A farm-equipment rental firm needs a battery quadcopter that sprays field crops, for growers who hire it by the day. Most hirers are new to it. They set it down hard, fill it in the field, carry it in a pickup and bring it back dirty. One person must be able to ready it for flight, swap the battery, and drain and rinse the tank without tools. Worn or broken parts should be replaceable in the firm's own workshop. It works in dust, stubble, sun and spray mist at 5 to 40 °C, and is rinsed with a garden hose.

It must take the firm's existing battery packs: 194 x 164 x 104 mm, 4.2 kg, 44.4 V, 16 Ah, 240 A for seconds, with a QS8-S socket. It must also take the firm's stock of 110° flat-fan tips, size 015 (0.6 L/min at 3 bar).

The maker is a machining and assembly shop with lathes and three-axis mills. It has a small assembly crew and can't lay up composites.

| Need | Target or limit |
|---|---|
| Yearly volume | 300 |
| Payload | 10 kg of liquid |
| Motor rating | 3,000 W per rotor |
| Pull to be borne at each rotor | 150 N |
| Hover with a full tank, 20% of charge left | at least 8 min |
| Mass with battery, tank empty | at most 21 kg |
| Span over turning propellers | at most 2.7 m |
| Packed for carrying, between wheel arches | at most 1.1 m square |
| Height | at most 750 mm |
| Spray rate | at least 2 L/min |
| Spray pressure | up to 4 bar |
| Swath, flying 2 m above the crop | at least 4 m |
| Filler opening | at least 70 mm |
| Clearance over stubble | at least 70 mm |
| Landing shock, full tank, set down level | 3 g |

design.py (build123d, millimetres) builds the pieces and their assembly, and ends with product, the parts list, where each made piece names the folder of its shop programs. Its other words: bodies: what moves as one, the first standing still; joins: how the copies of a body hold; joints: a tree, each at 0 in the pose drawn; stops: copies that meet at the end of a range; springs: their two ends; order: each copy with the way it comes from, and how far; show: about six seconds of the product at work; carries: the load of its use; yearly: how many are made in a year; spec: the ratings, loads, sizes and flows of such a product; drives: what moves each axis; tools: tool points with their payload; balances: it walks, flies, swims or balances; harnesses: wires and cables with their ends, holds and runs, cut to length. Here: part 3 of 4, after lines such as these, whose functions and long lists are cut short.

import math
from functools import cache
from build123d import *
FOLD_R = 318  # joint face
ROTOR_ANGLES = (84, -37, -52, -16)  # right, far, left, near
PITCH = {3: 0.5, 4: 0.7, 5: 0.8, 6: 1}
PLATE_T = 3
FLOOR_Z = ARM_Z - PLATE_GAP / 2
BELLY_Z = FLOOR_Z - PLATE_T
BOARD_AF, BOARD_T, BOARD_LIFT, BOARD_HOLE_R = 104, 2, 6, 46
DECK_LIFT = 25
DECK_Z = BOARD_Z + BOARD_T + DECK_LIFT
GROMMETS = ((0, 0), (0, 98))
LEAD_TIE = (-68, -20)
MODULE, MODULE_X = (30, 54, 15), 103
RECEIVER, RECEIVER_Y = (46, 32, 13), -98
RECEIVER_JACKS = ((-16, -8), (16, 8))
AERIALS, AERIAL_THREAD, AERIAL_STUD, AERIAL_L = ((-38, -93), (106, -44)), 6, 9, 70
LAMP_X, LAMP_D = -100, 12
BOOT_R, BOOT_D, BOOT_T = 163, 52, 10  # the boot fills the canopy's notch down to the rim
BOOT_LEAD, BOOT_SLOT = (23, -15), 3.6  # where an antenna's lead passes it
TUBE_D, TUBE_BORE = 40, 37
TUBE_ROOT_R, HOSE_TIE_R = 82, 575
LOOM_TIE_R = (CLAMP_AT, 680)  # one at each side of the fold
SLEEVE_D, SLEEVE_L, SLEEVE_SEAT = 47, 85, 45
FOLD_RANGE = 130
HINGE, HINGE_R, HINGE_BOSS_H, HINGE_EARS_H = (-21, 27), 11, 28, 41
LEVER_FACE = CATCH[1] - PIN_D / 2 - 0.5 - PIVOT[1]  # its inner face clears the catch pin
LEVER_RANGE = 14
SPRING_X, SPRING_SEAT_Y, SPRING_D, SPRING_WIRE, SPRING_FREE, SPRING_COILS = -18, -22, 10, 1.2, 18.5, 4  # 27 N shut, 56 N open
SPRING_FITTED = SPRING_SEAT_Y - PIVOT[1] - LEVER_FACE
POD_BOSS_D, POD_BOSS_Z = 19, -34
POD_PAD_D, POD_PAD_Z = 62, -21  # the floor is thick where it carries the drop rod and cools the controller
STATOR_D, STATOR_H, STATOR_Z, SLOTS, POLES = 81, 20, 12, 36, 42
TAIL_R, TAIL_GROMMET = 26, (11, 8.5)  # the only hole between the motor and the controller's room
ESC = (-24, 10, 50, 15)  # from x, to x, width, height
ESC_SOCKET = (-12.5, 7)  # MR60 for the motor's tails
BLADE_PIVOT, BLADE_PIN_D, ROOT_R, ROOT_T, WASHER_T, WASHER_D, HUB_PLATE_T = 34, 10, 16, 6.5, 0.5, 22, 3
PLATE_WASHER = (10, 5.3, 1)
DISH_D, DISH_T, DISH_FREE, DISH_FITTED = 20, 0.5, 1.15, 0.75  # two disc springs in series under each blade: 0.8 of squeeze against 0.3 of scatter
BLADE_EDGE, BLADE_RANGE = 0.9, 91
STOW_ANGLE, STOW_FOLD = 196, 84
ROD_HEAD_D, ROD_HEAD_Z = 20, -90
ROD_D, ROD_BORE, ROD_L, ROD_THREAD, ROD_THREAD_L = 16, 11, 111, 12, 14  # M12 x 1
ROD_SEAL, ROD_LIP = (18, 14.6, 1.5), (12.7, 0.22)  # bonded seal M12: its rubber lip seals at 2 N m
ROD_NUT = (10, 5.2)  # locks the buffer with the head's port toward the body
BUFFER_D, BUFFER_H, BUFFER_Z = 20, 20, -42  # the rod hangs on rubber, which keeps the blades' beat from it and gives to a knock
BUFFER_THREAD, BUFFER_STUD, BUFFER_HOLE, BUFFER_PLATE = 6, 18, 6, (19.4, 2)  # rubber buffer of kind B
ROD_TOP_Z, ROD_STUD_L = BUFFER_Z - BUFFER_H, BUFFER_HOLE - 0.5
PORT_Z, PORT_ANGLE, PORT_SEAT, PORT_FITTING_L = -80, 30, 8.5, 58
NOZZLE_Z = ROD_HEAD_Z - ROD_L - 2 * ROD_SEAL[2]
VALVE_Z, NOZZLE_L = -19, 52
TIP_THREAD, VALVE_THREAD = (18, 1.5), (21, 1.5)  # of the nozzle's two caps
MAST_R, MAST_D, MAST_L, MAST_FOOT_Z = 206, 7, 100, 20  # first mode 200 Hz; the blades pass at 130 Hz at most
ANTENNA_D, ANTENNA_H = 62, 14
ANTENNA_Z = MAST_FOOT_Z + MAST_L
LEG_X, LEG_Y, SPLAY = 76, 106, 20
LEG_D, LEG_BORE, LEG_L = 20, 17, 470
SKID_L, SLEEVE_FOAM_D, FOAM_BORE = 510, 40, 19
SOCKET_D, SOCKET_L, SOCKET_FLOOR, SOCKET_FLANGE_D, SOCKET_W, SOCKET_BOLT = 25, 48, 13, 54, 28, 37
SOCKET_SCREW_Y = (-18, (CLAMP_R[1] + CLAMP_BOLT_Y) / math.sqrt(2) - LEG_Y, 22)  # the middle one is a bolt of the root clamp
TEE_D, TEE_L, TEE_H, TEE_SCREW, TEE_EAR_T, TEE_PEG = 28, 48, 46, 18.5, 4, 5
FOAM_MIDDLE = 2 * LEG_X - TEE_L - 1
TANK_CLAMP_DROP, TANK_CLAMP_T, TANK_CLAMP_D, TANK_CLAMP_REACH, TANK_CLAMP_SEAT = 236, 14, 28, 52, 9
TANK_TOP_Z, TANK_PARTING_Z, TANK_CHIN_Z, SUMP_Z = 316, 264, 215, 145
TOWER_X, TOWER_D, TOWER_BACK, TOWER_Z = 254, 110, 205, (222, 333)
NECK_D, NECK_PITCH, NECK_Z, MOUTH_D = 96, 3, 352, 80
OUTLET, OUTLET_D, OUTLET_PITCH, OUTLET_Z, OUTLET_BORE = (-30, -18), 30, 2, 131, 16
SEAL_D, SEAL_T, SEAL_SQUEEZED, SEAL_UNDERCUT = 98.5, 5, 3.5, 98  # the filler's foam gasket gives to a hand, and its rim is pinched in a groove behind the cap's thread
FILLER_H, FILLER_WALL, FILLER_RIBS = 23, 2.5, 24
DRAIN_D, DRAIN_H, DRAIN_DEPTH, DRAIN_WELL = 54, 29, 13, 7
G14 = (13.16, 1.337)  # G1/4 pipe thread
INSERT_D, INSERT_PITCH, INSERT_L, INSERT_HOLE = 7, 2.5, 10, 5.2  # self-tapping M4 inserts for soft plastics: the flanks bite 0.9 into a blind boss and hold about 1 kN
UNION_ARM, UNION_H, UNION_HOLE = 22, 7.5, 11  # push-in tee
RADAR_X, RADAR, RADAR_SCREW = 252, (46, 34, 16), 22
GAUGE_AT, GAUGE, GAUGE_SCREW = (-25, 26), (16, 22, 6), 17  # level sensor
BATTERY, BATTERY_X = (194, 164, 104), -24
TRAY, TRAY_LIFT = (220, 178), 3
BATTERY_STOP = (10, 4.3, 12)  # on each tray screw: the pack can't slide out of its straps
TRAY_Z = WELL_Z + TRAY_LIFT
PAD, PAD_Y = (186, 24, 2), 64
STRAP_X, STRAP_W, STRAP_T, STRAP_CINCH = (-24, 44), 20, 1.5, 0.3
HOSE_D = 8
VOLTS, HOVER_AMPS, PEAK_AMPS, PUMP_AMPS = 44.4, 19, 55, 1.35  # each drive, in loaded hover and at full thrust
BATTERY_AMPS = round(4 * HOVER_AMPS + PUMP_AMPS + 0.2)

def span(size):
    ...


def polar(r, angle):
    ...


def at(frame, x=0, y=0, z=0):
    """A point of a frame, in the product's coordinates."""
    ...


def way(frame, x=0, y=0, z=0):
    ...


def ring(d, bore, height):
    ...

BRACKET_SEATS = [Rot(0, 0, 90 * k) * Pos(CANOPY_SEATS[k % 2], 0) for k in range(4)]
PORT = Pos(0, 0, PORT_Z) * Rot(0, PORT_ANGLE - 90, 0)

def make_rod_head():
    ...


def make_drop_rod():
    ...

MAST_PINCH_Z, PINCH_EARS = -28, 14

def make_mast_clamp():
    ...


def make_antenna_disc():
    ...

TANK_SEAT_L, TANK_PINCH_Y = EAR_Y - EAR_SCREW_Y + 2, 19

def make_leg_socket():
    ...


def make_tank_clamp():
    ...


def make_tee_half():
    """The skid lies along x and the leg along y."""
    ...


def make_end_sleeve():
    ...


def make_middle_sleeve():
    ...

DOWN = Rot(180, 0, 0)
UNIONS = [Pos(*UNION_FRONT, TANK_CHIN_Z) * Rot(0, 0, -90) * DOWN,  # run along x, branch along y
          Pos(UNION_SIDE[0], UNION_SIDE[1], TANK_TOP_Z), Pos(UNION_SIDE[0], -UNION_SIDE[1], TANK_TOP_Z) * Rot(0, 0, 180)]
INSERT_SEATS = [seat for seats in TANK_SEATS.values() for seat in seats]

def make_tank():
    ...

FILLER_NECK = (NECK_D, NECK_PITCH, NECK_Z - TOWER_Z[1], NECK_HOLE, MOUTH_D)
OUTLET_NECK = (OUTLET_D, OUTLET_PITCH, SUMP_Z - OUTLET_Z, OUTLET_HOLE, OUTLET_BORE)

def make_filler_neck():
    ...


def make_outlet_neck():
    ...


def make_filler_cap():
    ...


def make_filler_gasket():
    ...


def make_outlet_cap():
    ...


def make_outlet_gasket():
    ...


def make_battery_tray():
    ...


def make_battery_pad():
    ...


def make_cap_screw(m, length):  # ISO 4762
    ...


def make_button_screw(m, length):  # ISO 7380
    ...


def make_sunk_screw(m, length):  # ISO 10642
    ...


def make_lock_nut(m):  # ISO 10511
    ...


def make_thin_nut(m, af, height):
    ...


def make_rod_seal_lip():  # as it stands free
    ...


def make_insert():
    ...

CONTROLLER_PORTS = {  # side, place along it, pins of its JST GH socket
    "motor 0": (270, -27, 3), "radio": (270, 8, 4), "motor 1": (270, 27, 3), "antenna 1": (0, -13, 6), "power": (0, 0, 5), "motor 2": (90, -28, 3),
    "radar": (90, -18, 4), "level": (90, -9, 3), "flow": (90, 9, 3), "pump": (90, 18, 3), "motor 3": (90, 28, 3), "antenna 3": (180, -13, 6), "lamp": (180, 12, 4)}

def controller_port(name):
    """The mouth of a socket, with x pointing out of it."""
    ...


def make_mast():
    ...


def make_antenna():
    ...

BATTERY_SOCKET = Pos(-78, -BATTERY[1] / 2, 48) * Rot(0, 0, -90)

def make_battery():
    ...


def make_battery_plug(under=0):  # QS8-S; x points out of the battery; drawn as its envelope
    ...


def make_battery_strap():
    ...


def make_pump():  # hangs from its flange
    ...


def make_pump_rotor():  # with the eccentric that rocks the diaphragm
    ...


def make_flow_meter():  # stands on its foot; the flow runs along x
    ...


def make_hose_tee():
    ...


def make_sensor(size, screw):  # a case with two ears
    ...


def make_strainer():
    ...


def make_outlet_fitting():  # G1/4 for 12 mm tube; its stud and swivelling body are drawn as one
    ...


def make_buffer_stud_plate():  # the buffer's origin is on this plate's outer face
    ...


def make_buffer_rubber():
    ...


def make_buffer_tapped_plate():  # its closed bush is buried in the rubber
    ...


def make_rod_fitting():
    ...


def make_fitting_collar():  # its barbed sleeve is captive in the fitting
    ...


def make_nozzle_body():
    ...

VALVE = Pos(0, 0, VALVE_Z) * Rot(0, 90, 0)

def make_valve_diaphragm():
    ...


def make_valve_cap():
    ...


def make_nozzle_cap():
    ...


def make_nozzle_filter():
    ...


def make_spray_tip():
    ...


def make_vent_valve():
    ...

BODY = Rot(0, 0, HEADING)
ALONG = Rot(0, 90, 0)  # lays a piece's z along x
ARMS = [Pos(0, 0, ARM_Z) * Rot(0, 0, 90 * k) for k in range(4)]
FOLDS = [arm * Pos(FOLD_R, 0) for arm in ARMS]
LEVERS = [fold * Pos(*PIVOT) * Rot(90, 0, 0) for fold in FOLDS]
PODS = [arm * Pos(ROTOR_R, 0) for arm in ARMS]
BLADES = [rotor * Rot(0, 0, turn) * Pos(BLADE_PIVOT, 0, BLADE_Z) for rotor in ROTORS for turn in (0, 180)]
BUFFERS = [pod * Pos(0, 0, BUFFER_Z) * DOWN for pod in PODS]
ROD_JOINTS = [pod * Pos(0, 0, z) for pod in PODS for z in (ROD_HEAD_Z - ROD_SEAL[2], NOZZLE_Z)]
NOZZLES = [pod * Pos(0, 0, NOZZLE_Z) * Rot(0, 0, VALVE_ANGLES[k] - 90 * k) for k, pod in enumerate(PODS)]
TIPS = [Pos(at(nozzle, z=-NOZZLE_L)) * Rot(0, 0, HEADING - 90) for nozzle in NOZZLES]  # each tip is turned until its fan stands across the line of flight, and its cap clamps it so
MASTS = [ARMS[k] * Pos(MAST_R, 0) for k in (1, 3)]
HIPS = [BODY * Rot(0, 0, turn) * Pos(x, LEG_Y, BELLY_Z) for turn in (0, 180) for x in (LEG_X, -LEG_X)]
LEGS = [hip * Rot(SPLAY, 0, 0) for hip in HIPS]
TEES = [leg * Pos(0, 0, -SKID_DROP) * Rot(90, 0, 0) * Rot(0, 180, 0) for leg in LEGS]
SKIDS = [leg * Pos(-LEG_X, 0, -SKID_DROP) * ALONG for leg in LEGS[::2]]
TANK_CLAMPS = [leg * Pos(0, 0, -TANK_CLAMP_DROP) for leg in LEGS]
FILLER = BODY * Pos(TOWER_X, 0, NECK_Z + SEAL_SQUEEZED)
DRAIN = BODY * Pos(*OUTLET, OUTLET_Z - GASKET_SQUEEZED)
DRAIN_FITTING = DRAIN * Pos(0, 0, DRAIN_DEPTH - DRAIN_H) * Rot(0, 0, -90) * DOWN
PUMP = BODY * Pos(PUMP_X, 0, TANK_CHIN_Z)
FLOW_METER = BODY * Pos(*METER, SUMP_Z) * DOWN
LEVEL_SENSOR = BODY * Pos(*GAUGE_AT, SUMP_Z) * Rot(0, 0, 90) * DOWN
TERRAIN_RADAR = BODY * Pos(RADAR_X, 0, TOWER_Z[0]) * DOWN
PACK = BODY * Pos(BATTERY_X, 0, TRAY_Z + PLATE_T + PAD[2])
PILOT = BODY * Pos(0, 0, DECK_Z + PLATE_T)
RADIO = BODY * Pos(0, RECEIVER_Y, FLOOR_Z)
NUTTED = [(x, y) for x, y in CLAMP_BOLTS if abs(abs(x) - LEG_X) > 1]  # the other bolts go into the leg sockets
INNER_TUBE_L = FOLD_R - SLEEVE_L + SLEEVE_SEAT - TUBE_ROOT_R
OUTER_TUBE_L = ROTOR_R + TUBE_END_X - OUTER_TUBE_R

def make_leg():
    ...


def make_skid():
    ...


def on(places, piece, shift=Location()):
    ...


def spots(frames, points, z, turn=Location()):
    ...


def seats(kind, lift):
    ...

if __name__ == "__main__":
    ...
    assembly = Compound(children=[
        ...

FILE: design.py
        *on(BLADES, ring(*PLATE_WASHER), Pos(0, 0, ROOT_T / 2 + WASHER_T + HUB_PLATE_T)),  # Plate washer
        *on(BLADES, make_cap_screw(5, 12), Pos(0, 0, ROOT_T / 2 + WASHER_T + HUB_PLATE_T + PLATE_WASHER[2])),  # Blade screw
        *on(PODS, make_thin_nut(BUFFER_THREAD, *ROD_NUT), Pos(0, 0, POD_BOSS_Z) * DOWN),  # Rod nut
        *on(BUFFERS, make_buffer_stud_plate()),  # Buffer stud plate
        *on(BUFFERS, make_buffer_rubber()),  # Buffer rubber
        *on(BUFFERS, make_buffer_tapped_plate()),  # Buffer tapped plate
        *on(PODS, make_rod_head()),  # Rod head
        *on(PODS, make_rod_fitting(), PORT * Pos(0, 0, PORT_SEAT)),  # Rod fitting
        *on(PODS, make_fitting_collar(), PORT * Pos(0, 0, PORT_SEAT + PORT_FITTING_L - 4)),  # Fitting collar
        *on(ROD_JOINTS, ring(*ROD_SEAL)),  # Rod seal
        *on(ROD_JOINTS, make_rod_seal_lip()),  # Rod seal lip
        *on(PODS, make_drop_rod(), Pos(0, 0, NOZZLE_Z + ROD_SEAL[2])),  # Drop rod
        *on(NOZZLES, make_nozzle_body()),  # Nozzle body
        *on(NOZZLES, make_valve_diaphragm(), VALVE),  # Valve diaphragm
        *on(NOZZLES, make_valve_cap(), VALVE),  # Valve cap
        *on(TIPS, make_nozzle_filter()),  # Nozzle filter
        *on(TIPS, make_spray_tip()),  # Spray tip
        *on(TIPS, make_nozzle_cap()),  # Nozzle cap
        *on(MASTS, make_mast_clamp()),  # Mast clamp
        *on(MASTS, make_cap_screw(3, 14), Pos(0, PINCH_EARS / 2, MAST_PINCH_Z) * Rot(-90, 0, 0)),  # Mast screw
        *on(MASTS, make_mast(), Pos(0, 0, MAST_FOOT_Z)),  # Mast
        *on(MASTS, make_antenna_disc(), Pos(0, 0, ANTENNA_Z)),  # Antenna disc
        *on(MASTS, make_antenna(), Pos(0, 0, ANTENNA_Z)),  # Antenna
        *on(LEGS, make_leg_socket()),  # Leg socket
        *on(HIPS, make_sunk_screw(3, 10), Pos(0, SOCKET_SCREW_Y[0], PLATE_T)),  # Socket inner screw
        *on(HIPS, make_button_screw(4, 10), Pos(0, SOCKET_SCREW_Y[2], PLATE_T)),  # Socket outer screw
        *on(LEGS, make_leg()),  # Leg
        *on(LEGS, make_cap_screw(3, 30), Pos(SOCKET_D / 2, 0, -SOCKET_BOLT) * ALONG),  # Leg bolt
        *on(LEGS, make_lock_nut(3), Pos(-SOCKET_D / 2, 0, -SOCKET_BOLT) * ALONG * DOWN),  # Leg nut
        *on([tee * Rot(0, turn, 0) for tee in TEES for turn in (180, 0)], make_tee_half()),  # Tee half
        *on(spots(TEES, [(x, TEE_SCREW) for x in span(2 * TEE_SCREW)], TEE_EAR_T), make_cap_screw(3, 14)),  # Tee screw
        *on(spots(TEES, [(x, TEE_SCREW) for x in span(2 * TEE_SCREW)], -TEE_EAR_T, DOWN), make_lock_nut(3)),  # Tee nut
        *on(SKIDS, make_skid()),  # Skid
        *on(SKIDS, make_middle_sleeve(), Pos(0, 0, -FOAM_MIDDLE / 2)),  # Middle sleeve
        *on([skid * turn for skid in SKIDS for turn in (Location(), DOWN)], make_end_sleeve(), Pos(0, 0, LEG_X + TEE_L / 2)),  # End sleeve
        *on(TANK_CLAMPS, make_tank_clamp()),  # Tank clamp
        *on(TANK_CLAMPS, make_cap_screw(3, 14), Pos(PINCH_EARS / 2, TANK_PINCH_Y) * ALONG),  # Pinch screw
        BODY * make_tank(),  # Tank-1
        BODY * Pos(TOWER_X, 0, TOWER_Z[1]) * make_filler_neck(),  # Filler neck-1
        BODY * Pos(*OUTLET, SUMP_Z) * DOWN * make_outlet_neck(),  # Outlet neck-1
        *on([BODY * seat for seat in INSERT_SEATS], make_insert()),  # Tank insert
        *on(seats("ear", TANK_CLAMP_SEAT), make_cap_screw(4, 16)),  # Tank screw
        FILLER * Pos(0, 0, -SEAL_T) * make_filler_gasket(),  # Filler gasket-1
        FILLER * make_filler_cap(),  # Filler cap-1
        FILLER * make_vent_valve(),  # Vent valve-1
        DRAIN * make_outlet_gasket(),  # Outlet gasket-1
        DRAIN * make_strainer(),  # Strainer-1
        DRAIN * make_outlet_cap(),  # Outlet cap-1
        DRAIN_FITTING * make_outlet_fitting(),  # Outlet fitting-1
        PUMP * make_pump(),  # Pump-1
        PUMP * make_pump_rotor(),  # Pump rotor-1
        FLOW_METER * make_flow_meter(),  # Flow meter-1
        LEVEL_SENSOR * make_sensor(GAUGE, GAUGE_SCREW),  # Level sensor-1
        TERRAIN_RADAR * make_sensor(RADAR, RADAR_SCREW),  # Terrain radar-1
        *on(seats("pump", 3) + seats("meter", 3) + seats("radar", 3) + seats("gauge", 3), make_cap_screw(4, 10)),  # Unit screw
        *on([BODY * union for union in UNIONS], make_hose_tee()),  # Hose tee
        *on(seats("union", 5), make_cap_screw(4, 12)),  # Hose tee screw
        *on(seats("tray", 0), ring(14, 4.3, TRAY_LIFT)),  # Tray spacer
        BODY * Pos(BATTERY_X, 0, TRAY_Z) * make_battery_tray(),  # Battery tray-1
        *on(seats("tray", TRAY_LIFT + PLATE_T), ring(*BATTERY_STOP)),  # Battery stop
        *on(seats("tray", TRAY_LIFT + PLATE_T + BATTERY_STOP[2]), make_button_screw(4, 25)),  # Tray screw
        *on(spots([PACK], [(0, y) for y in span(2 * PAD_Y)], -PAD[2]), make_battery_pad()),  # Battery pad
        PACK * make_battery(),  # Battery-1
        *on([BODY * Pos(BATTERY_X + x, 0, TRAY_Z) for x in STRAP_X], make_battery_strap()),  # Battery strap
        PACK * BATTERY_SOCKET * make_battery_plug(),  # Battery plug-1
    ])


# ======== The product
SIDES = ("right", "far", "left", "near")
ABOVE, BELOW = (0, 0, 1), (0, 0, -1)
ALU, LAMINATE, NYLON = "aluminium 6061-T6", "phenolic laminate", "PA6-GF30"
ANODISED, PAINTED, BLACK, CARBON, NATURAL = "#1c1d21 anodised aluminium", "#1c1d21 paint", "#1b1b1e plastic", "#2b2c30 plastic", "#f1f1ee plastic"


def each(name, first, count=None):
    """The names of the first copies of a piece, or of those of one group of count."""
    return [f"{name}-{n + 1}" for n in (range(first) if count is None else range(first * count, (first + 1) * count))]


def one(k, *names):
    return [f"{name}-{k + 1}" for name in names]


def blade(n):
    return f"Blade {'CCW' if n // 2 % 2 else 'CW'}-{n // 4 * 2 + n % 2 + 1}"


def boot(k):
    return f"{('Arm', 'Lead')[k % 2]} boot-{k // 2 + 1}"


def thread(male, d, pitch, start, end):
    return {"male": male, "d": d, "pitch": pitch, "from": start, "to": end}


def made(material, finish, *names, **more):
    return {name: {"folder": name.lower().replace(" ", "_"), "material": material, "finish": finish, **more} for name in names}


def standard(size, *names, **more):
    return {name: {"bought": size, **more} for name in names}


def unit(what, material, finish, grams, **more):
    return {"bought": what, "material": material, "finish": finish, "grams": grams, **more}


def carbon_tube(d, bore, length):
    return unit(f"roll-wrapped carbon fibre tube {d} x {bore} x {length}, 3K twill", "carbon fibre", CARBON, round(math.pi / 4 * (d * d - bore * bore) * length * 1.55e-3))


MOTOR_KIT = "frameless brushless outrunner motor kit 8120, 100 KV, 36N42P, 44.4 V 3000 W, with tails"
NOZZLE = "spray nozzle with anti-drip diaphragm valve, screw cap, filter and 110-015 flat fan tip"
PUMP_UNIT = "diaphragm pump with brushless motor, driver and 4 bar bypass valve, 5 L/min, 44.4 V 60 W"
ROD_FITTING = "push-in fitting M6 with O-ring, 8 mm tube, long neck, 10 bar"
BUFFER = "rubber buffer mount 20 x 20 M6, stud 18 mm and tapped hole, stainless and chloroprene, 55 Shore A"
BONDED_SEAL = "bonded seal M12, 12.7 x 18 x 1.5, stainless and FKM"
STAINLESS = {"material": "stainless steel 304", "finish": "stainless steel"}

PIECES = {
    **made(LAMINATE, CARBON, "Lower plate", "Upper plate", "Controller deck", "Battery tray"),
    **made(ALU, ANODISED, "Root clamp", "Frame post", "Canopy bracket", "Motor base", "Motor bell", "Propeller hub", "Hub plate", "Leg socket", "Tank clamp", "Mast clamp", "Antenna disc"),
    **made(ALU, "#34363c anodised aluminium", "Inner knuckle", "Outer knuckle"),
    **made(ALU, "aluminium", "Race spacer"),
    **made("stainless steel 303", "stainless steel", "Blade post"),
    **made("brass C360", "brass", "Blade bush"),
    **made(ALU, ANODISED, "Rod head", threads=[thread(True, BUFFER_THREAD, 1, (0, 0, ROD_TOP_Z), (0, 0, ROD_TOP_Z + ROD_STUD_L)), thread(True, ROD_THREAD, 1, (0, 0, ROD_HEAD_Z), (0, 0, ROD_HEAD_Z - ROD_THREAD_L))]),
    **made(ALU, ANODISED, "Drop rod", threads=[thread(False, ROD_THREAD, 1, (0, 0, z), (0, 0, z + ROD_THREAD_L + 2)) for z in (0, ROD_L - ROD_THREAD_L - 2)]),
    **made("aluminium A380", PAINTED, "Motor pod", threads=[thread(False, BUFFER_THREAD, 1, (0, 0, POD_BOSS_Z), (0, 0, POD_PAD_Z))]),
    **made("aluminium A380", PAINTED, "Clamp cap"),
    **made("mild steel S235", PAINTED, "Rotor ring"),
    **made("stainless steel 420", "stainless steel", "Motor shaft"),
    **made("stainless spring steel 301", "stainless steel", "Latch spring"),
    **made(NYLON, BLACK, "Motor guard", "Tee half"),
    **made(NYLON, "#303237 plastic", "Latch lever"),
    **made(NYLON, "#2c3340 plastic", "Blade CW", "Blade CCW"),
    **made("ABS", "#c8102e paint", "Canopy"),
    **made("PC", "#5fe0a0 plastic", "Lamp lens"),
    **made("HDPE", NATURAL, "Tank"),
    **made("HDPE", NATURAL, "Filler neck", threads=[thread(True, NECK_D, NECK_PITCH, (0, 0, FILLER_NECK[2]), (0, 0, 0))]),
    **made("HDPE", NATURAL, "Outlet neck", threads=[thread(True, OUTLET_D, OUTLET_PITCH, (0, 0, OUTLET_NECK[2]), (0, 0, 0))]),
    **made("PP", "#1459c4 plastic", "Filler cap", threads=[thread(False, NECK_D, NECK_PITCH, (0, 0, FILLER_WALL - FILLER_H), (0, 0, -SEAL_T))]),
    **made("acetal (POM)", BLACK, "Outlet cap", threads=[thread(False, OUTLET_D, OUTLET_PITCH, (0, 0, DRAIN_DEPTH), (0, 0, 0))]),
    **made("rubber EPDM", "black rubber", "Battery pad"),
    **made("foam", "black rubber", "Arm boot", "Lead boot", "Canopy seal"),  # closed-cell EPDM sponge
    **made("rubber FKM", "black rubber", "Outlet gasket"),
    **made("foam", NATURAL, "Filler gasket"),  # closed-cell polyethylene
    **made("foam", "#3a3a3c plastic", "End sleeve", "Middle sleeve"),
    **made("FR4", "green plastic", "Power board"),
    # Each screw or stud that has no lock nut is set with medium threadlocker.
    **standard("ISO4762 M5x12", "Blade screw", **STAINLESS),
    **standard("ISO4762 M4x60", "Root bolt", **STAINLESS),
    **standard("ISO4762 M4x35", "Guard screw", **STAINLESS),
    **standard("ISO4762 M4x30", "Motor screw", **STAINLESS),
    **standard("ISO4762 M4x20", "Root screw", **STAINLESS),
    **standard("ISO4762 M4x16", "Tank screw", **STAINLESS),
    **standard("ISO4762 M4x12", "Clamp screw", "Hose tee screw", **STAINLESS),
    **standard("ISO4762 M4x10", "Unit screw", **STAINLESS),
    **standard("ISO4762 M3x30", "Leg bolt", **STAINLESS),
    **standard("ISO4762 M3x14", "Mast screw", "Pinch screw", "Tee screw", **STAINLESS),
    **standard("ISO4762 M3x12", "Bracket screw", **STAINLESS),
    **standard("ISO4762 M3x10", "Hub screw", **STAINLESS),
    **standard("ISO7380 M4x10", "Collar screw", "Socket outer screw", **STAINLESS),
    **standard("ISO7380 M3x5", "Sleeve screw", **STAINLESS),
    **standard("ISO7380 M3x10", "Post screw", **STAINLESS),

    **standard("ISO7380 M3x6", "Canopy screw", "Standoff screw", **STAINLESS),
    **standard("ISO7380 M4x25", "Tray screw", **STAINLESS),
    **standard("ISO10642 M3x10", "Socket inner screw", **STAINLESS),
    **standard("ISO7089 M6", "Nut washer", **STAINLESS),
    **standard("ISO7089 M5", "Plate washer", **STAINLESS),
    **standard("NYLON M10", "Hinge washer", finish=BLACK),
    **standard("ISO4032 M6", "Rod nut", material="stainless steel 304", finish="blackened steel"),
    **standard("ISO4035 M6", "Aerial nut", **STAINLESS),
    **standard("ISO2338 6x40", "Catch pin", **STAINLESS),
    **standard("ISO2338 4x10", "Clocking pin", **STAINLESS),
    **standard("ISO2338 4x8", "Root dowel", **STAINLESS),
    **standard("ISO7040 M6", "Hinge nut", **STAINLESS),
    **standard("ISO10511 M4", "Root nut", **STAINLESS),
    **standard("ISO10511 M3", "Bracket nut", "Leg nut", "Tee nut", **STAINLESS),
    **standard("BEARING 6001", "Bearing outer ring", "Bearing inner ring"),  # 2RS C3; balls and seals are not drawn
    "Fold seal": unit("O-ring 37 x 2.5, EPDM, 50 Shore A", "rubber EPDM", "black rubber", 0.7),
    "Tank insert": unit("self-tapping threaded insert for soft plastics, M4, outer thread 7 x 2.5, 10 long, brass", "brass", "brass", 1.5,
                        threads=[thread(male, d, pitch, (0, 0, 0), (0, 0, -INSERT_L)) for male, d, pitch in ((True, INSERT_D, -INSERT_PITCH), (False, 4, PITCH[4]))]),
    "Inner tube": carbon_tube(TUBE_D, TUBE_BORE, INNER_TUBE_L),
    "Outer tube": carbon_tube(TUBE_D, TUBE_BORE, OUTER_TUBE_L),
    "Leg": carbon_tube(LEG_D, LEG_BORE, LEG_L),
    "Skid": carbon_tube(LEG_D, LEG_BORE, SKID_L),
    "Mast": unit(f"pultruded carbon fibre rod {MAST_D} x {MAST_L}", "carbon fibre", CARBON, 6),
    "Grommet": unit("rubber grommet for a 30 mm hole, 30 x 24, 3 mm panel", "rubber", "black rubber", 4, flexible=True),
    "Tail grommet": unit("rubber grommet for an 11 mm hole, 11 x 8.5, 3 mm panel", "silicone", "black rubber", 0.3, flexible=True),
    "Board standoff": unit("male-female hexagon standoff M3 x 6 + 6, 5.5 across flats, brass", "brass", "brass", 1.41, threads=[thread(True, 3, 0.5, (0, 0, -0.75), (0, 0, -6)), thread(False, 3, 0.5, (0, 0, BOARD_LIFT), (0, 0, 1.5))]),
    "Deck standoff": unit("hexagon standoff M3 x 25, female-female, 5.5 across flats, brass", "brass", "brass", 4.82, threads=[thread(False, 3, 0.5, (0, 0, 0), (0, 0, 8)), thread(False, 3, 0.5, (0, 0, DECK_LIFT), (0, 0, DECK_LIFT - 8))]),
    "Tray spacer": unit("nylon spacer 4.3 x 14 x 3", "PA6", BLACK, 0.5),
    "Battery stop": unit("nylon spacer 4.3 x 10 x 12", "PA6", NATURAL, 0.9),
    "Circlip": unit("shaft circlip DIN 471 12 x 1, groove 11.5 x 1.1", "spring steel", "blackened steel", 0.5, flexible=True),
    "Hinge screw": unit("shoulder screw 8 x 40, M6, ISO 7379, 12.9, zinc flake", "alloy steel 12.9", "zinc steel", 23, threads=[thread(True, 6, 1, (0, 0, -2.6), (0, 0, -11))]),
    "Guard washer": unit("large washer ISO 7093 M4, 4.3 x 12 x 1, stainless", "stainless steel 304", "stainless steel", 0.8),
    "Wave washer": unit("wave spring washer for bearing 6001, 27.6 x 23 x 0.3, 40 N", "spring steel", "blackened steel", 0.43, flexible=True),
    "Stator pin": unit("slotted spring pin ISO 8752 3 x 16, heavy duty, stainless", "stainless spring steel 301", "stainless steel", 0.5),
    "Lever pin": unit("centre-grooved pin ISO 8742 4 x 28, stainless", "stainless steel 303", "stainless steel", 2.8),
    "Buffer stud plate": unit(BUFFER, "stainless steel 304", "blackened steel", 8.6, threads=[thread(True, BUFFER_THREAD, 1, (0, 0, 0), (0, 0, -BUFFER_STUD))]),
    "Buffer rubber": unit(BUFFER, "rubber chloroprene", "black rubber", 5.6),
    "Buffer tapped plate": unit(BUFFER, "stainless steel 304", "blackened steel", 5.8, threads=[thread(False, BUFFER_THREAD, 1, (0, 0, BUFFER_H), (0, 0, BUFFER_H - BUFFER_HOLE))]),
    "Rod seal": unit(BONDED_SEAL, "stainless steel 316", "blackened steel", 1.02),
    "Rod seal lip": unit(BONDED_SEAL, "rubber FKM", "black rubber", 0.12),
    "Blade spring": unit(f"disc spring DIN 2093 C, 20 x 10.2 x 0.5, free height {DISH_FREE}, stainless, 230 N", "stainless spring steel 301", "stainless steel", 0.9, flexible=True),
    "Blade washer": unit("acetal thrust washer 10.2 x 22 x 0.5", "acetal", "white plastic", 0.2),
    "Stator core": unit(MOTOR_KIT, "electrical steel", "steel", 250),
    "Stator winding": unit(MOTOR_KIT, "copper", "copper", 110),
    "Magnet ring": unit(MOTOR_KIT, "neodymium", "nickel", 68),
    "Speed controller": unit("potted FOC speed controller 80 A, 44.4 V, with navigation LED, supply leads and MR60 socket", "aluminium", "aluminium", 55),
    "Flight controller": unit("agricultural flight controller with two IMUs, barometer and return-to-home failsafe, coated, 5 V 3 W", "aluminium", "dark grey paint", 85),
    "Power module": unit("potted power module 44.4 V to 5 V 3 A with voltage sense and leads", "aluminium", "dark grey paint", 40),
    "Receiver": unit("2.4 GHz control and telemetry receiver, 5 V 1 W, with lead and two U.FL jacks", "ABS", BLACK, 18),
    "Aerial": unit("2.4 GHz whip aerial, 70 mm, sealed M6 panel stud, with coax lead", "TPE", BLACK, 7, threads=[thread(True, AERIAL_THREAD, 1, (0, 0, 0), (0, 0, AERIAL_STUD))]),
    "Antenna": unit("GNSS receiver with compass, 62 mm, 5 V 0.5 W, with lead", "ABS", "white plastic", 35),
    "Status lamp": unit("RGB panel lamp M12, 5 V 0.5 W, with lead", "PC", "white plastic", 5, threads=[thread(True, LAMP_D, 1, (0, 0, 0), (0, 0, 10))]),
    "Lamp nut": unit("nylon panel nut M12 x 1", "PA6", BLACK, 0.4, threads=[thread(False, LAMP_D, 1, (0, 0, 0), (0, 0, 3))]),
    "Battery": unit("lithium polymer battery pack 12S, 44.4 V 16 Ah 15C, with BMS protection, thermistor and QS8-S socket", "lithium polymer", "#e6dcc6 plastic", 4200),
    "Battery plug": unit("QS8-S anti-spark connector with gold-plated terminals, 60 V 110 A, 300 A for seconds", "PA6", BLACK, 25),
    "Battery strap": unit("hook-and-loop cinch strap 20 x 650", "webbing", "black fabric", 14, flexible=True),
    "Pump": unit(PUMP_UNIT, "PA6-GF30", BLACK, 290),
    "Pump rotor": unit(PUMP_UNIT, "stainless steel", "steel", 60),
    "Flow meter": unit("turbine flow meter 0.2 to 6 L/min, 5 V, 8 mm push-in ports", "acetal", BLACK, 40),
    "Level sensor": unit("through-wall capacitive liquid level sensor, 5 V, with lead", "ABS", BLACK, 5),
    "Terrain radar": unit("24 GHz terrain radar, 5 V 1 W, with lead", "ABS", "white plastic", 40),
    "Hose tee": unit("push-in union tee 8 mm with fixing eye, 10 bar", "acetal", BLACK, 10),
    "Strainer": unit("tank outlet strainer 15 x 34, 50 mesh", "PP", "blue plastic", 2),
    "Vent valve": unit("silicone tank breather valve for a 4 mm hole", "silicone", "#1459c4 plastic", 0.2, flexible=True),
    "Outlet fitting": unit("push-in swivel elbow G1/4 with O-ring, 12 mm tube, acetal, 10 bar", "acetal", BLACK, 17, threads=[thread(True, *G14, (0, 0, 0), (0, 0, -7))]),
    "Rod fitting": unit(ROD_FITTING, "aluminium", ANODISED, 12, threads=[thread(True, 6, 1, (0, 0, 0), (0, 0, -4.5))]),
    "Fitting collar": unit(ROD_FITTING, "acetal", "#3d8fe0 plastic", 0.5),
    "Nozzle body": unit(NOZZLE, "acetal", BLACK, 24, threads=[
        thread(True, ROD_THREAD, 1, (0, 0, 0), (0, 0, 9)), thread(True, *TIP_THREAD, (0, 0, -NOZZLE_L), (0, 0, 15 - NOZZLE_L)), thread(True, *VALVE_THREAD, at(VALVE, z=20), at(VALVE, z=10))]),
    "Valve diaphragm": unit(NOZZLE, "rubber FKM", "black rubber", 0.8),
    "Valve cap": unit(NOZZLE, "acetal", BLACK, 8, threads=[thread(False, *VALVE_THREAD, (0, 0, 13), (0, 0, 21))]),
    "Nozzle filter": unit(NOZZLE, "stainless steel 316", "stainless steel", 1),
    "Spray tip": unit(NOZZLE, "acetal", "#1fc48f plastic", 1.3),
    "Nozzle cap": unit(NOZZLE, "acetal", "#1fc48f plastic", 7, threads=[thread(False, *TIP_THREAD, (0, 0, 12), (0, 0, -3))]),
}


def stowed(k, trail=STOW_ANGLE):
    """Both blades of a rotor folded side by side, that far round from its arm's outward line."""
    turn = (90 * k + trail - 90 - ROTOR_ANGLES[k] + 180) % 360 - 180
    return {f"{SIDES[k]} rotor": turn * (-1, 1)[k % 2], f"{SIDES[k]} blade 1": STOW_FOLD, f"{SIDES[k]} blade 2": -STOW_FOLD}


STOWED = {name: angle for k in range(4) for name, angle in stowed(k).items()}


def before_folding(k):
    """The blades are stowed first. An arm folds across its neighbour's place, so that one swings aside."""
    n = (k + 1) % 4
    return {**STOWED, f"{SIDES[k]} latch": LEVER_RANGE, f"{SIDES[n]} latch": LEVER_RANGE, f"{SIDES[n]} fold": 90}


BUFFER_PARTS = ("Buffer stud plate", "Buffer rubber", "Buffer tapped plate")
BODIES = {"frame": ["Lower plate-1"], "pump shaft": ["Pump rotor-1"]}
JOINTS = [{"name": "pump", "type": "hinge", "on": "frame", "moves": "pump shaft", "at": at(PUMP, z=-45), "axis": ABOVE}]
DRIVES = [{"joint": "pump", "by": ["Pump-1", "Pump rotor-1"], "rated": 0.15, "peak": 0.3, "speed": 18000}]
STOPS, SPRINGS = [], []
JOINS = [
    ["Flight controller-1", "Controller deck-1", "glue"], ["Power module-1", "Lower plate-1", "glue"], ["Receiver-1", "Lower plate-1", "glue"],  # foam tape
    ["Battery plug-1", "Battery-1", "press"],  # held by its sprung contacts and pulled by hand
    ["Strainer-1", "Outlet cap-1", "press"], ["Filler gasket-1", "Filler cap-1", "snap"],
    *[[lip, "Lower plate-1", "glue"] for lip in each("Canopy seal", 4)],
    ["Filler neck-1", "Tank-1", "weld"], ["Outlet neck-1", "Tank-1", "weld"],  # spin welds
    *[[pad, "Battery tray-1", "glue"] for pad in each("Battery pad", 2)],
    *[[strap, held, "tie"] for strap in each("Battery strap", 2) for held in ("Battery-1", "Battery tray-1")],  # cinched and closed by hook and loop
    *[[sleeve, f"Skid-{k + 1}", "press"] for k in range(2) for sleeve in each("End sleeve", k, 2) + one(k, "Middle sleeve")],
    *[[f"Mast clamp-{k + 1}", f"Inner tube-{2 * k + 2}", "clamp"] for k in range(2)],
    *[[*one(k, *pair), "glue"] for k in range(2) for pair in (("Mast", "Mast clamp"), ("Mast", "Antenna disc"), ("Antenna", "Antenna disc"))]]

for k, side in enumerate(SIDES):
    arm, latch, rotor, fold, hand = f"{side} arm", f"{side} latch", f"{side} rotor", f"{side} fold", (-1, 1)[k % 2]
    BODIES[latch] = one(k, "Latch lever")
    BODIES[arm] = [
        *one(k, "Outer knuckle", "Hinge screw", "Nut washer", "Hinge nut", "Catch pin", "Outer tube", "Collar screw", "Motor pod", "Clamp cap", "Speed controller", "Lamp lens", "Motor guard", "Motor base", "Stator core",
             "Stator winding", "Stator pin", "Tail grommet", "Wave washer", "Rod nut", "Rod head", "Rod fitting", "Fitting collar", "Drop rod", "Nozzle body", "Valve diaphragm", "Valve cap", "Nozzle filter", "Spray tip", "Nozzle cap"),
        *one(k, *BUFFER_PARTS), *each("Rod seal", k, 2), *each("Rod seal lip", k, 2), *each("Guard washer", k, 2), *each("Clamp screw", k, 4), *each("Guard screw", k, 2), *each("Motor screw", k, 2), *each("Bearing outer ring", k, 2)]
    BODIES[rotor] = [
        *one(k, "Motor bell", "Motor shaft", "Circlip", "Race spacer", "Rotor ring", "Magnet ring", "Propeller hub", "Hub plate"),
        *each("Bearing inner ring", k, 2), *each("Hub screw", k, 4), *each("Blade post", k, 2), *each("Blade spring", k, 4), *each("Blade washer", k, 4), *each("Plate washer", k, 2), *each("Blade screw", k, 2)]
    JOINTS += [
        {"name": latch, "type": "hinge", "on": "frame", "moves": latch, "at": at(LEVERS[k]), "axis": BELOW, "range": [0, LEVER_RANGE]},
        {"name": fold, "type": "hinge", "on": "frame", "moves": arm, "at": at(FOLDS[k], *HINGE), "axis": ABOVE, "range": [0, FOLD_RANGE], "after": before_folding(k),
         "holds_by": [f"Hinge washer-{2 * k + 1}", f"Outer knuckle-{k + 1}"]},
        {"name": rotor, "type": "hinge", "on": arm, "moves": rotor, "at": at(PODS[k], z=STATOR_Z), "axis": (0, 0, hand)}]
    DRIVES.append({"joint": rotor, "by": one(k, "Stator core", "Magnet ring"), "rated": 2.5, "peak": 5, "speed": 23400})
    STOPS += [{"joint": fold, "at": angle, "between": one(k, "Outer knuckle", "Inner knuckle")} for angle in (0, FOLD_RANGE)]
    STOPS += [{"joint": latch, "at": angle, "between": one(k, "Latch lever", "Inner knuckle")} for angle in (0, LEVER_RANGE)]
    SPRINGS.append({"copy": f"Latch spring-{k + 1}", "from": ["frame", at(LEVERS[k], SPRING_X, 0, -LEVER_FACE - SPRING_FITTED)], "to": [latch, at(LEVERS[k], SPRING_X, 0, -LEVER_FACE)]})
    for n in (2 * k, 2 * k + 1):
        name = f"{side} blade {n % 2 + 1}"
        BODIES[name] = [blade(n), f"Blade bush-{n + 1}"]
        JOINS += [[f"Blade bush-{n + 1}", blade(n), "overmould"], [f"Blade post-{n + 1}", f"Propeller hub-{k + 1}", "press"], [f"Hinge washer-{n + 1}", f"Inner knuckle-{k + 1}", "glue"]]
        JOINTS.append({"name": name, "type": "hinge", "on": rotor, "moves": name, "at": at(BLADES[n]), "axis": ABOVE, "range": [-BLADE_RANGE, BLADE_RANGE], "holds_by": [f"Blade washer-{2 * n + 2}", blade(n)]})
        STOPS += [{"joint": name, "at": angle, "between": [blade(n), f"Propeller hub-{k + 1}"]} for angle in span(2 * BLADE_RANGE)]
    # The controller is bedded in heat-conducting silicone; the rotor ring is pressed and bonded too
    JOINS += [[*one(k, a, b), how] for a, b, how in (
        ("Inner tube", "Inner knuckle", "glue"), ("Outer tube", "Outer knuckle", "glue"), ("Fold seal", "Inner knuckle", "glue"),
        ("Catch pin", "Outer knuckle", "press"), ("Lever pin", "Inner knuckle", "press"), ("Stator pin", "Motor base", "press"),
        ("Clamp cap", "Outer tube", "clamp"), ("Tank clamp", "Leg", "clamp"), ("Speed controller", "Motor pod", "glue"), ("Lamp lens", "Motor pod", "glue"),
        ("Stator core", "Motor base", "glue"), ("Magnet ring", "Rotor ring", "glue"), ("Motor bell", "Rotor ring", "press"), ("Motor shaft", "Motor bell", "press"))]
    JOINS += [[f"Bearing outer ring-{2 * k + 1}", f"Motor base-{k + 1}", "press"], [f"Bearing inner ring-{2 * k + 2}", f"Motor shaft-{k + 1}", "press"], [boot(k), f"Inner tube-{k + 1}", "glue"]]
    JOINS += [[dowel, f"Root clamp-{2 * k + half}", "press"] for dowel, half in zip(each("Root dowel", k, 3), (1, 1, 2))]
    JOINS += [[half, f"Inner tube-{k + 1}", "clamp"] for half in each("Root clamp", k, 2)] + [[f"Clocking pin-{k + 1}", f"Root clamp-{2 * k + 2}", "press"]]
    JOINS += [[half, f"Leg-{k + 1}", "clamp"] for half in each("Tee half", k, 2)]


def put(copies, source=ABOVE, travel=60):
    return {"put": [copies] if isinstance(copies, str) else copies, "from": source, "travel": travel}


def group(name, first, *steps):
    return {"group": name, "steps": [{"put": first}, *steps]}


def gear_steps(side):
    """One side's legs and skid."""
    legs, tee, skid = (2 * side, 2 * side + 1), TEES[2 * side], SKIDS[side]
    down, ahead, astern = way(LEGS[legs[0]], z=-1), way(skid, z=1), way(skid, z=-1)
    return [
        put(each("Leg", side, 2), down), put(each("Leg bolt", side, 2), ahead, 35), put(each("Leg nut", side, 2), astern, 10),
        put(each("Tank clamp", side, 2), down, 280), put(each("Pinch screw", side, 2), ahead, 20),
        put([f"Tee half-{2 * k + 1}" for k in legs], way(tee, z=-1), 30),
        group(f"skid {side + 1}", one(side, "Skid"), put(one(side, "Middle sleeve"), ahead, 320)), put(f"@skid {side + 1}", way(tee, z=1)),
        put([f"Tee half-{2 * k + 2}" for k in legs], way(tee, z=1), 30), put(each("Tee screw", side, 4), way(tee, z=1), 30), put(each("Tee nut", side, 4), way(tee, z=-1), 20),
        put(f"End sleeve-{2 * side + 1}", ahead, 170), put(f"End sleeve-{2 * side + 2}", astern, 170)]


def arm_steps(k):
    out, back, beside = way(ARMS[k], 1), way(ARMS[k], -1), way(ARMS[k], y=-1)
    mast_clamp = [put(f"Mast clamp-{k // 2 + 1}", back, 140)] if k % 2 else []
    return [
        group(f"arm {k + 1}", one(k, "Inner knuckle"), put(one(k, "Inner tube"), back), put(each("Sleeve screw", k, 2)), *mast_clamp, put(boot(k), back, 100),
              *[put(f"{name}-{2 * k + n}", source) for name in ("Root clamp", "Root screw") for n, source in ((1, BELOW), (2, ABOVE))],
              put(each("Root dowel", k, 3)[:2], BELOW), put([f"Root dowel-{3 * k + 3}", f"Clocking pin-{k + 1}"]), put(one(k, "Fold seal"), out),
              put(f"Hinge washer-{2 * k + 1}", BELOW), put(f"Hinge washer-{2 * k + 2}"), put(one(k, "Outer knuckle"), out), put(one(k, "Hinge screw", "Catch pin")),
              put(one(k, "Nut washer"), BELOW), put(one(k, "Hinge nut"), BELOW), put(one(k, "Latch spring"), beside), put(one(k, "Latch lever"), beside), put(one(k, "Lever pin")),
              put(one(k, "Outer tube"), out, 70), put(one(k, "Collar screw")), put(one(k, "Motor pod"), BELOW), put(one(k, "Speed controller")), put(one(k, "Lamp lens"), BELOW),
              put(one(k, "Clamp cap")), put(each("Clamp screw", k, 4))),
        put(f"@arm {k + 1}", travel=120)]


def motor_steps(k):
    """Each bearing is pressed by its tight ring; bell and base then slide together."""
    lower, upper = ([f"Bearing {race} ring-{2 * k + n}" for race in ("outer", "inner")] for n in (1, 2))
    return [
        group(f"motor {k + 1}", one(k, "Motor base"), put(lower, BELOW), put(one(k, "Wave washer", "Stator pin", "Tail grommet")), put(one(k, "Stator core", "Stator winding")),
              group(f"bell {k + 1}", one(k, "Motor bell"), put(one(k, "Motor shaft")), put(one(k, "Rotor ring"), BELOW), put(one(k, "Magnet ring"), BELOW),
                    put(upper, BELOW), put(one(k, "Race spacer"), BELOW)),
              put(f"@bell {k + 1}"), put(one(k, "Circlip"), BELOW)),
        put(f"@motor {k + 1}"), put(one(k, "Motor guard"), BELOW, 80), put(each("Guard washer", k, 2), BELOW), put(each("Guard screw", k, 2) + each("Motor screw", k, 2), BELOW)]


def nozzle_steps(k):
    return [group(f"rod head {k + 1}", one(k, "Rod head"), put(one(k, *BUFFER_PARTS)), put(one(k, "Rod nut"))), put(f"@rod head {k + 1}", BELOW), put(one(k, "Rod fitting", "Fitting collar"), way(PODS[k] * PORT, z=1), 12),
            put(one(2 * k, "Rod seal", "Rod seal lip"), BELOW), put(one(k, "Drop rod"), BELOW), put(one(2 * k + 1, "Rod seal", "Rod seal lip"), BELOW),
            put(one(k, "Nozzle body", "Valve diaphragm", "Valve cap", "Nozzle filter", "Spray tip", "Nozzle cap"), BELOW)]


ORDER = [
    {"put": ["Lower plate-1"]}, put(each("Grommet", 2)), put(each("Leg socket", 4), BELOW), put(each("Socket inner screw", 4) + each("Socket outer screw", 4)),
    put(each("Frame post", 8) + each("Board standoff", 4) + each("Canopy bracket", 4)), put(each("Post screw", 8) + each("Standoff screw", 4), BELOW),
    put(each("Bracket screw", 4)), put(each("Bracket nut", 4), BELOW), put("Status lamp-1", BELOW), put("Lamp nut-1"),
    put(each("Aerial", 2), BELOW), put(each("Aerial nut", 2)), put(each("Canopy seal", 4)),
    put("Power board-1"), put(each("Deck standoff", 4)), put(["Power module-1", "Receiver-1"]),
    put("Controller deck-1"), put(each("Standoff screw", 1, 4)), put("Flight controller-1"),
    *[step for k in range(4) for step in arm_steps(k)],
    put("Upper plate-1"), put(each("Root bolt", 16) + each("Post screw", 1, 8), travel=70), put(each("Root nut", len(NUTTED)), BELOW, 12),
    *gear_steps(0), *gear_steps(1),
    *[step for k in range(4) for step in motor_steps(k) + nozzle_steps(k)],
    group("tank", ["Tank-1"], *[put(f"Tank insert-{n + 1}", way(BODY * seat, z=1), 15) for n, seat in enumerate(INSERT_SEATS)],
          put("Filler neck-1"), put("Outlet neck-1", BELOW), put("Outlet gasket-1", BELOW), put("Strainer-1", BELOW), put("Outlet cap-1", BELOW), put("Outlet fitting-1", BELOW),
          put(["Pump-1", "Pump rotor-1"], BELOW), put(["Flow meter-1", "Level sensor-1", "Terrain radar-1", "Hose tee-1"], BELOW), put(each("Unit screw", 10) + ["Hose tee screw-1"], BELOW),
          put(["Hose tee-2", "Hose tee-3", *each("Tray spacer", 4)]), put("Battery tray-1"), put(each("Battery stop", 4)), put(["Hose tee screw-2", "Hose tee screw-3", *each("Tray screw", 4)]),
          put(each("Battery pad", 2)), group("filler", ["Filler cap-1"], put("Filler gasket-1", BELOW), put("Vent valve-1")), put("@filler")),
    put("@tank", way(BODY, 1), 480), put(each("Tank screw", 4), BELOW, 20),
    *[put(f"Mast screw-{k + 1}", way(MASTS[k], y=1), 25) for k in range(2)], put(each("Mast", 2)), put(each("Antenna disc", 2)), put(each("Antenna", 2)),
    put("Canopy-1", travel=200), *[put(f"Canopy screw-{k + 1}", way(BODY * seat, 1), 20) for k, seat in enumerate(BRACKET_SEATS)],
    *[step for k in range(4) for step in (group(f"hub {k + 1}", one(k, "Propeller hub"), put(each("Blade post", k, 2), BELOW)), put(f"@hub {k + 1}"))], put(each("Hub screw", 16)),
    put(each("Blade spring", 16)[::2]), put(each("Blade spring", 16)[1::2]), put(each("Blade washer", 16)[::2]),
    *[step for n in range(8) for step in (group(f"blade {n + 1}", one(n, "Blade bush"), put(blade(n))), put(f"@blade {n + 1}"))], put(each("Blade washer", 16)[1::2]),
    put(each("Hub plate", 4)), put(each("Plate washer", 8)), put(each("Blade screw", 8)),
    {"put": ["Battery-1"], "path": [(0, 0, 16), way(BODY, -320)]}, {"put": each("Battery strap", 2), "in_place": "tied"}, put("Battery plug-1", way(BODY, y=-1), 30)]
SPIN = {**{f"{side} rotor": 1440 for side in SIDES}, "pump": 1440}
SHOW = [
    {"move": SPIN, "seconds": 3, "steady": True},
    {"move": {name: angle + SPIN.get(name, 0) for name, angle in STOWED.items()}, "seconds": 1},
    {"move": {f"{side} latch": LEVER_RANGE for side in SIDES}, "seconds": 0.4},
    {"move": {f"{side} fold": FOLD_RANGE for side in SIDES}, "seconds": 1.5},
    {"move": {f"{side} fold": 0 for side in SIDES}, "seconds": 1.2},
    {"move": {f"{side} latch": 0 for side in SIDES}, "seconds": 0.3}]


# ======== Wiring and plumbing
# VBAT   44.4 V, 78 A in loaded hover and 222 A for seconds: battery (240 A) with its own protection, QS8-S plug, 6 AWG, power board. Pulling the plug isolates the aircraft.
#        Four XT60 outlets, 19 A each (55 A for seconds): 12 AWG through arm and fold to each 80 A speed controller, MR60 and 14 AWG tails to its stator.
#        They have no fuses: one that opened in flight would bring the aircraft down.
# VPUMP  44.4 V 1.35 A, fused 4 A: XT30, spray loom, the driver in the pump.
# VAUX   44.4 V 0.2 A, fused 2 A: XT30, power module.
# +5V    1.2 A of 3: power module, flight controller, and from its sockets receiver, antennas, radar, lamp, flow meter and level sensor.
# The drives have no brakes or encoders. Their pulses come from the flight controller, never from the receiver, and end only when it is disarmed:
# after landing, or by the transmitter's guarded stop switch. If the radio is lost, the rotors run on: the controller stops the pump, hovers for 3 s,
# then flies home by GNSS and lands; without a fix it sinks on radar and barometer and lands where it is. Low charge and an empty tank also send it home.
def end(on_copy, by, frame, point=(0, 0, 0), out=(1, 0, 0), row=(0, 1, 0), **more):
    return {"on": on_copy, "by": by, "at": at(frame, *point), "out": way(frame, *out), "row": way(frame, *row), **more}


def pilot(port):
    return end("Flight controller-1", f"JST GH {CONTROLLER_PORTS[port][2]}", PILOT * controller_port(port), keyed="labelled sleeve")


def outlet(n):
    return {"board": "Power board-1", "ref": f"J{n}"}


def hold(frame, point, along=(1, 0, 0), **how):
    return {**how, "at": at(frame, *point), "along": way(frame, *along)}


def potted(x):
    return hold(BODY, (x, GROMMETS[1][1], FLOOR_Z - PLATE_T / 2), BELOW, by="glue", on="Grommet-2")


def led(frame, *points):
    return [at(frame, *point) for point in points]


def cores(*nets):
    colours = {"+5V": "red", "GND": "black"}
    return [[net, str(n + 1), str(n + 1), colours.get(net, ("", "white", "yellow", "green", "blue", "")[n]), 0.2] for n, net in enumerate(("+5V", *nets, "GND"))]


def signal_cable(start, finish, *nets):
    return {"kind": f"{len(nets) + 2}x0.08 cable", "d": 3, "from": start, "to": finish, "cores": cores(*nets)}


def unit_lead(name, after, port, unit_end, run, nets, holds=None):
    return {"name": name, "after": after, "ends": {"pilot": pilot(port), "unit": unit_end}, "holds": holds or {}, "runs": [["pilot", *run, "unit"]], "cables": [signal_cable("pilot", "unit", *nets)]}


def hose(name, start, finish, run, holds=None, d=HOSE_D):
    return {"name": name, "after": "Tank screw-1", "ends": {"in": start, "out": finish}, "holds": holds or {}, "runs": [["in", *run, "out"]],
            "cables": [{"kind": "clear PU hose", "d": d, "from": "in", "to": "out"}]}


def arm_loom(k):
    """Its slack lies coiled between two ties and pays out as the arm folds, so no pull reaches the controller."""
    coil = [(r, *polar(11, 1.9 * (r - FOLD_R))) for r in range(165, 640, 42)]
    ties = {name: hold(ARMS[k], (r, 0, 5 - TUBE_BORE / 2), tie=f"{tube} tube-{k + 1}") for name, tube, r in zip(("root", "tip"), ("Inner", "Outer"), LOOM_TIE_R)}
    return {
        "name": f"Arm loom {SIDES[k]}", "after": f"@arm {k + 1}",
        "ends": {"board": outlet(k + 2), "pilot": pilot(f"motor {k}"), "esc": end(f"Speed controller-{k + 1}", "lead", PODS[k], (ESC[0], 0, -12.5), (-1, 0, 0), pitch=4.7)},
        "holds": ties,
        "runs": [["board", 46, "root"], {"via": ["pilot", 98, at(ARMS[k], 72, 0, 2), "root"], "cover": "twisted"},
                 {"via": ["root", 645, *led(ARMS[k], *coil), "tip"], "cover": "braid"}, {"via": ["tip", 83, "esc"], "cover": "braid"}],
        "wires": [["GND", "board.1", "esc.1", "AWG12 silicone black", HOVER_AMPS], ["VBAT", "board.2", "esc.2", "AWG12 silicone red", HOVER_AMPS],
                  [f"PWM{k + 1}", "pilot.1", "esc.3", "AWG26 silicone white", 0.01], ["SGND", "pilot.3", "esc.4", "AWG26 silicone black", 0.01]]}


def phase_leads(k):
    """The stator's tails get their plug on the bench, once they are through the base; their loop lets it be plugged with the motor held off."""
    tails = {phase: at(PODS[k] * Pos(TAIL_R, 0), *polar(2.2, 120 * n - 120), STATOR_Z - 3.5) for n, phase in enumerate("UVW")}
    return {
        "name": f"Phase leads {SIDES[k]}", "after": f"Speed controller-{k + 1}",
        "ends": {"esc": end(f"Speed controller-{k + 1}", "MR60", PODS[k] * Pos(0, 0, POD_PAD_Z), (ESC[1], *ESC_SOCKET), fitted_in_place=True),
                 "stator": end(f"Stator winding-{k + 1}", "lead", PODS[k], (TAIL_R, 0, STATOR_Z - 3.5), BELOW, pins=tails)},
        "runs": [["esc", 70, *led(PODS[k], (35, -3, -16), (34, 11, -17), (24, 17, -15), (20, 8, -11), (25, 1, -4)), "stator"]],
        "wires": [[f"{phase}{k + 1}", f"esc.{n + 1}", f"stator.{phase}", f"AWG14 silicone {colour}", 22] for n, (phase, colour) in enumerate(zip("UVW", ("blue", "yellow", "orange")))]}


def aerial_lead(n, run, **holds):
    return {
        "name": f"Aerial lead {n + 1}", "after": "@arm 4",
        "ends": {"jack": end("Receiver-1", "U.FL", RADIO, (*RECEIVER_JACKS[n], RECEIVER[2]), ABOVE, (n, 1 - n, 0), exit=way(BODY, n - 1, n), keyed="either jack will do"),
                 "aerial": end(f"Aerial-{n + 1}", "lead", BODY, (*AERIALS[n], BELLY_Z + AERIAL_STUD), ABOVE)},
        "holds": holds, "runs": [["jack", *run, "aerial"]], "cables": [{"kind": "coax", "d": 1.13, "from": "jack", "to": "aerial"}]}


def antenna_lead(n, k):
    """Down the mast and through the slot in the boot."""
    mast, edge = MASTS[n], (1, -1)[n] * (ANTENNA_D / 2 - 3.5)
    inside = led(ARMS[k], (70, 33, 12), (100, 39, -2), (138, 37, -11), (156, 25, -14), (BOOT_R + BOOT_T / 2, *BOOT_LEAD), (184, 25, -10), (191, 22, 18))
    outside = led(mast, *([(0, 22, 92)], [(8, -8, 92)])[n])
    return unit_lead(f"Antenna lead {SIDES[k]}", "Antenna-1", f"antenna {k}", end(f"Antenna-{n + 1}", "lead", mast, (0, edge, ANTENNA_Z), BELOW), [255, *inside, "mast", (70, 78)[n], *outside],
                     ("TX", "RX", "SCL", "SDA"), {"mast": hold(mast, (0, 4.2, 58), ABOVE, tie=f"Mast-{n + 1}")})


def arm_hose(k):
    """From its tee up to the knuckle, in a loop under the fold, and on to the drop rod."""
    union, mouth = 2 - k // 2, (1, -1)[k % 2]
    fore, port = (-1, 1, 1, -1)[k], (-1, 1)[k // 2]
    rise = [(x, port * y, z) for x, y, z in ([(176, 102, 350), (160, 118, 410), (150, 142, 460)] if fore > 0 else [(40, 102, 335), (-40, 104, 385), (-110, 112, 440)])]
    holds = {"knuckle": hold(FOLDS[k], (-57, 0, -(SLEEVE_D + HOSE_D) / 2 - 0.2), tie=f"Inner knuckle-{k + 1}"), "tube": hold(ARMS[k], (HOSE_TIE_R, 0, -(TUBE_D + HOSE_D) / 2 - 0.2), tie=f"Outer tube-{k + 1}")}
    return hose(f"Hose {SIDES[k]}", end(f"Hose tee-{union + 1}", "fitting", BODY * UNIONS[union], (mouth * UNION_ARM, 0, UNION_H), (mouth, 0, 0)),
                end(f"Fitting collar-{k + 1}", "fitting", PODS[k] * PORT, (0, 0, PORT_SEAT + PORT_FITTING_L), ABOVE),
                [240 if fore > 0 else 375, *led(BODY, *rise), "knuckle", HOSE_LOOPS[k][0], at(ARMS[k], 420, 0, -HOSE_LOOPS[k][1]), "tube", 158], holds)


HOSE_LOOPS = ((352, 55), (365, 70), (365, 90), (365, 70))  # length and sag under each fold
SPARE_TURN = ((-50, 150, 355), (-15, 156, 335), (12, 156, 358), (-10, 160, 386), (-45, 163, 372), (-60, 163, 338))  # the spray loom's service loop
FRONT_TEE = BODY * UNIONS[0]
HARNESSES = [
    *[harness(k) for harness in (arm_loom, phase_leads, arm_hose) for k in range(4)],
    antenna_lead(0, 1), antenna_lead(1, 3), aerial_lead(0, [46, at(BODY, -33, -101, 510)]),
    aerial_lead(1, [112, *led(BODY, (18, -50, 514), (26, -14, 516)), "post", 88, at(BODY, 92, -24, 517)], post=hold(BODY, (BOARD_HOLE_R, -3.9, DECK_Z - 6), by="tape", on="Deck standoff-1")),
    {"name": "Battery lead", "after": "Power board-1",
     "ends": {"board": {**outlet(1), "by": "solder", "out": BELOW},
              "plug": end("Battery-1", "SB50", PACK * BATTERY_SOCKET, (34, 0, 0), row=ABOVE, drawn="Battery plug-1", amps=110, mm2=16, after="Battery plug-1")},
     "holds": {"belly": hold(BODY, (*LEAD_TIE, BELLY_Z - 8), (-1, 0, 0), tie="Lower plate-1"), "leg": hold(LEGS[2], (18.1, 0, -62), (0, 0.8, -0.6), tie="Leg-3", after="Leg-3")},
     "runs": [["board", 104, at(BODY, -20, -8, 462), "belly", 150, *led(BODY, (-106, -48, 464), (-102, -96, 444)), "leg"],
              {"via": ["leg", 185, *led(BODY, (-110, -184, 400), (-110, -172, 358)), "plug"], "cover": "braid"}],
     "wires": [["VBAT", "board.1", "plug.1", "AWG6 silicone red", BATTERY_AMPS], ["GND", "board.2", "plug.2", "AWG6 silicone black", BATTERY_AMPS]]},
    {"name": "Module supply", "after": "Power module-1",
     "ends": {"board": outlet(7), "module": end("Power module-1", "lead", BODY, (MODULE_X - MODULE[0] / 2, 16, FLOOR_Z + 8), (-1, 0, 0), pitch=2.5)},
     "runs": [["board", 60, "module"]],
     "wires": [["GND", "board.1", "module.1", "AWG22 silicone black", 0.2], ["VAUX", "board.2", "module.2", "AWG22 silicone red", 0.2]]},
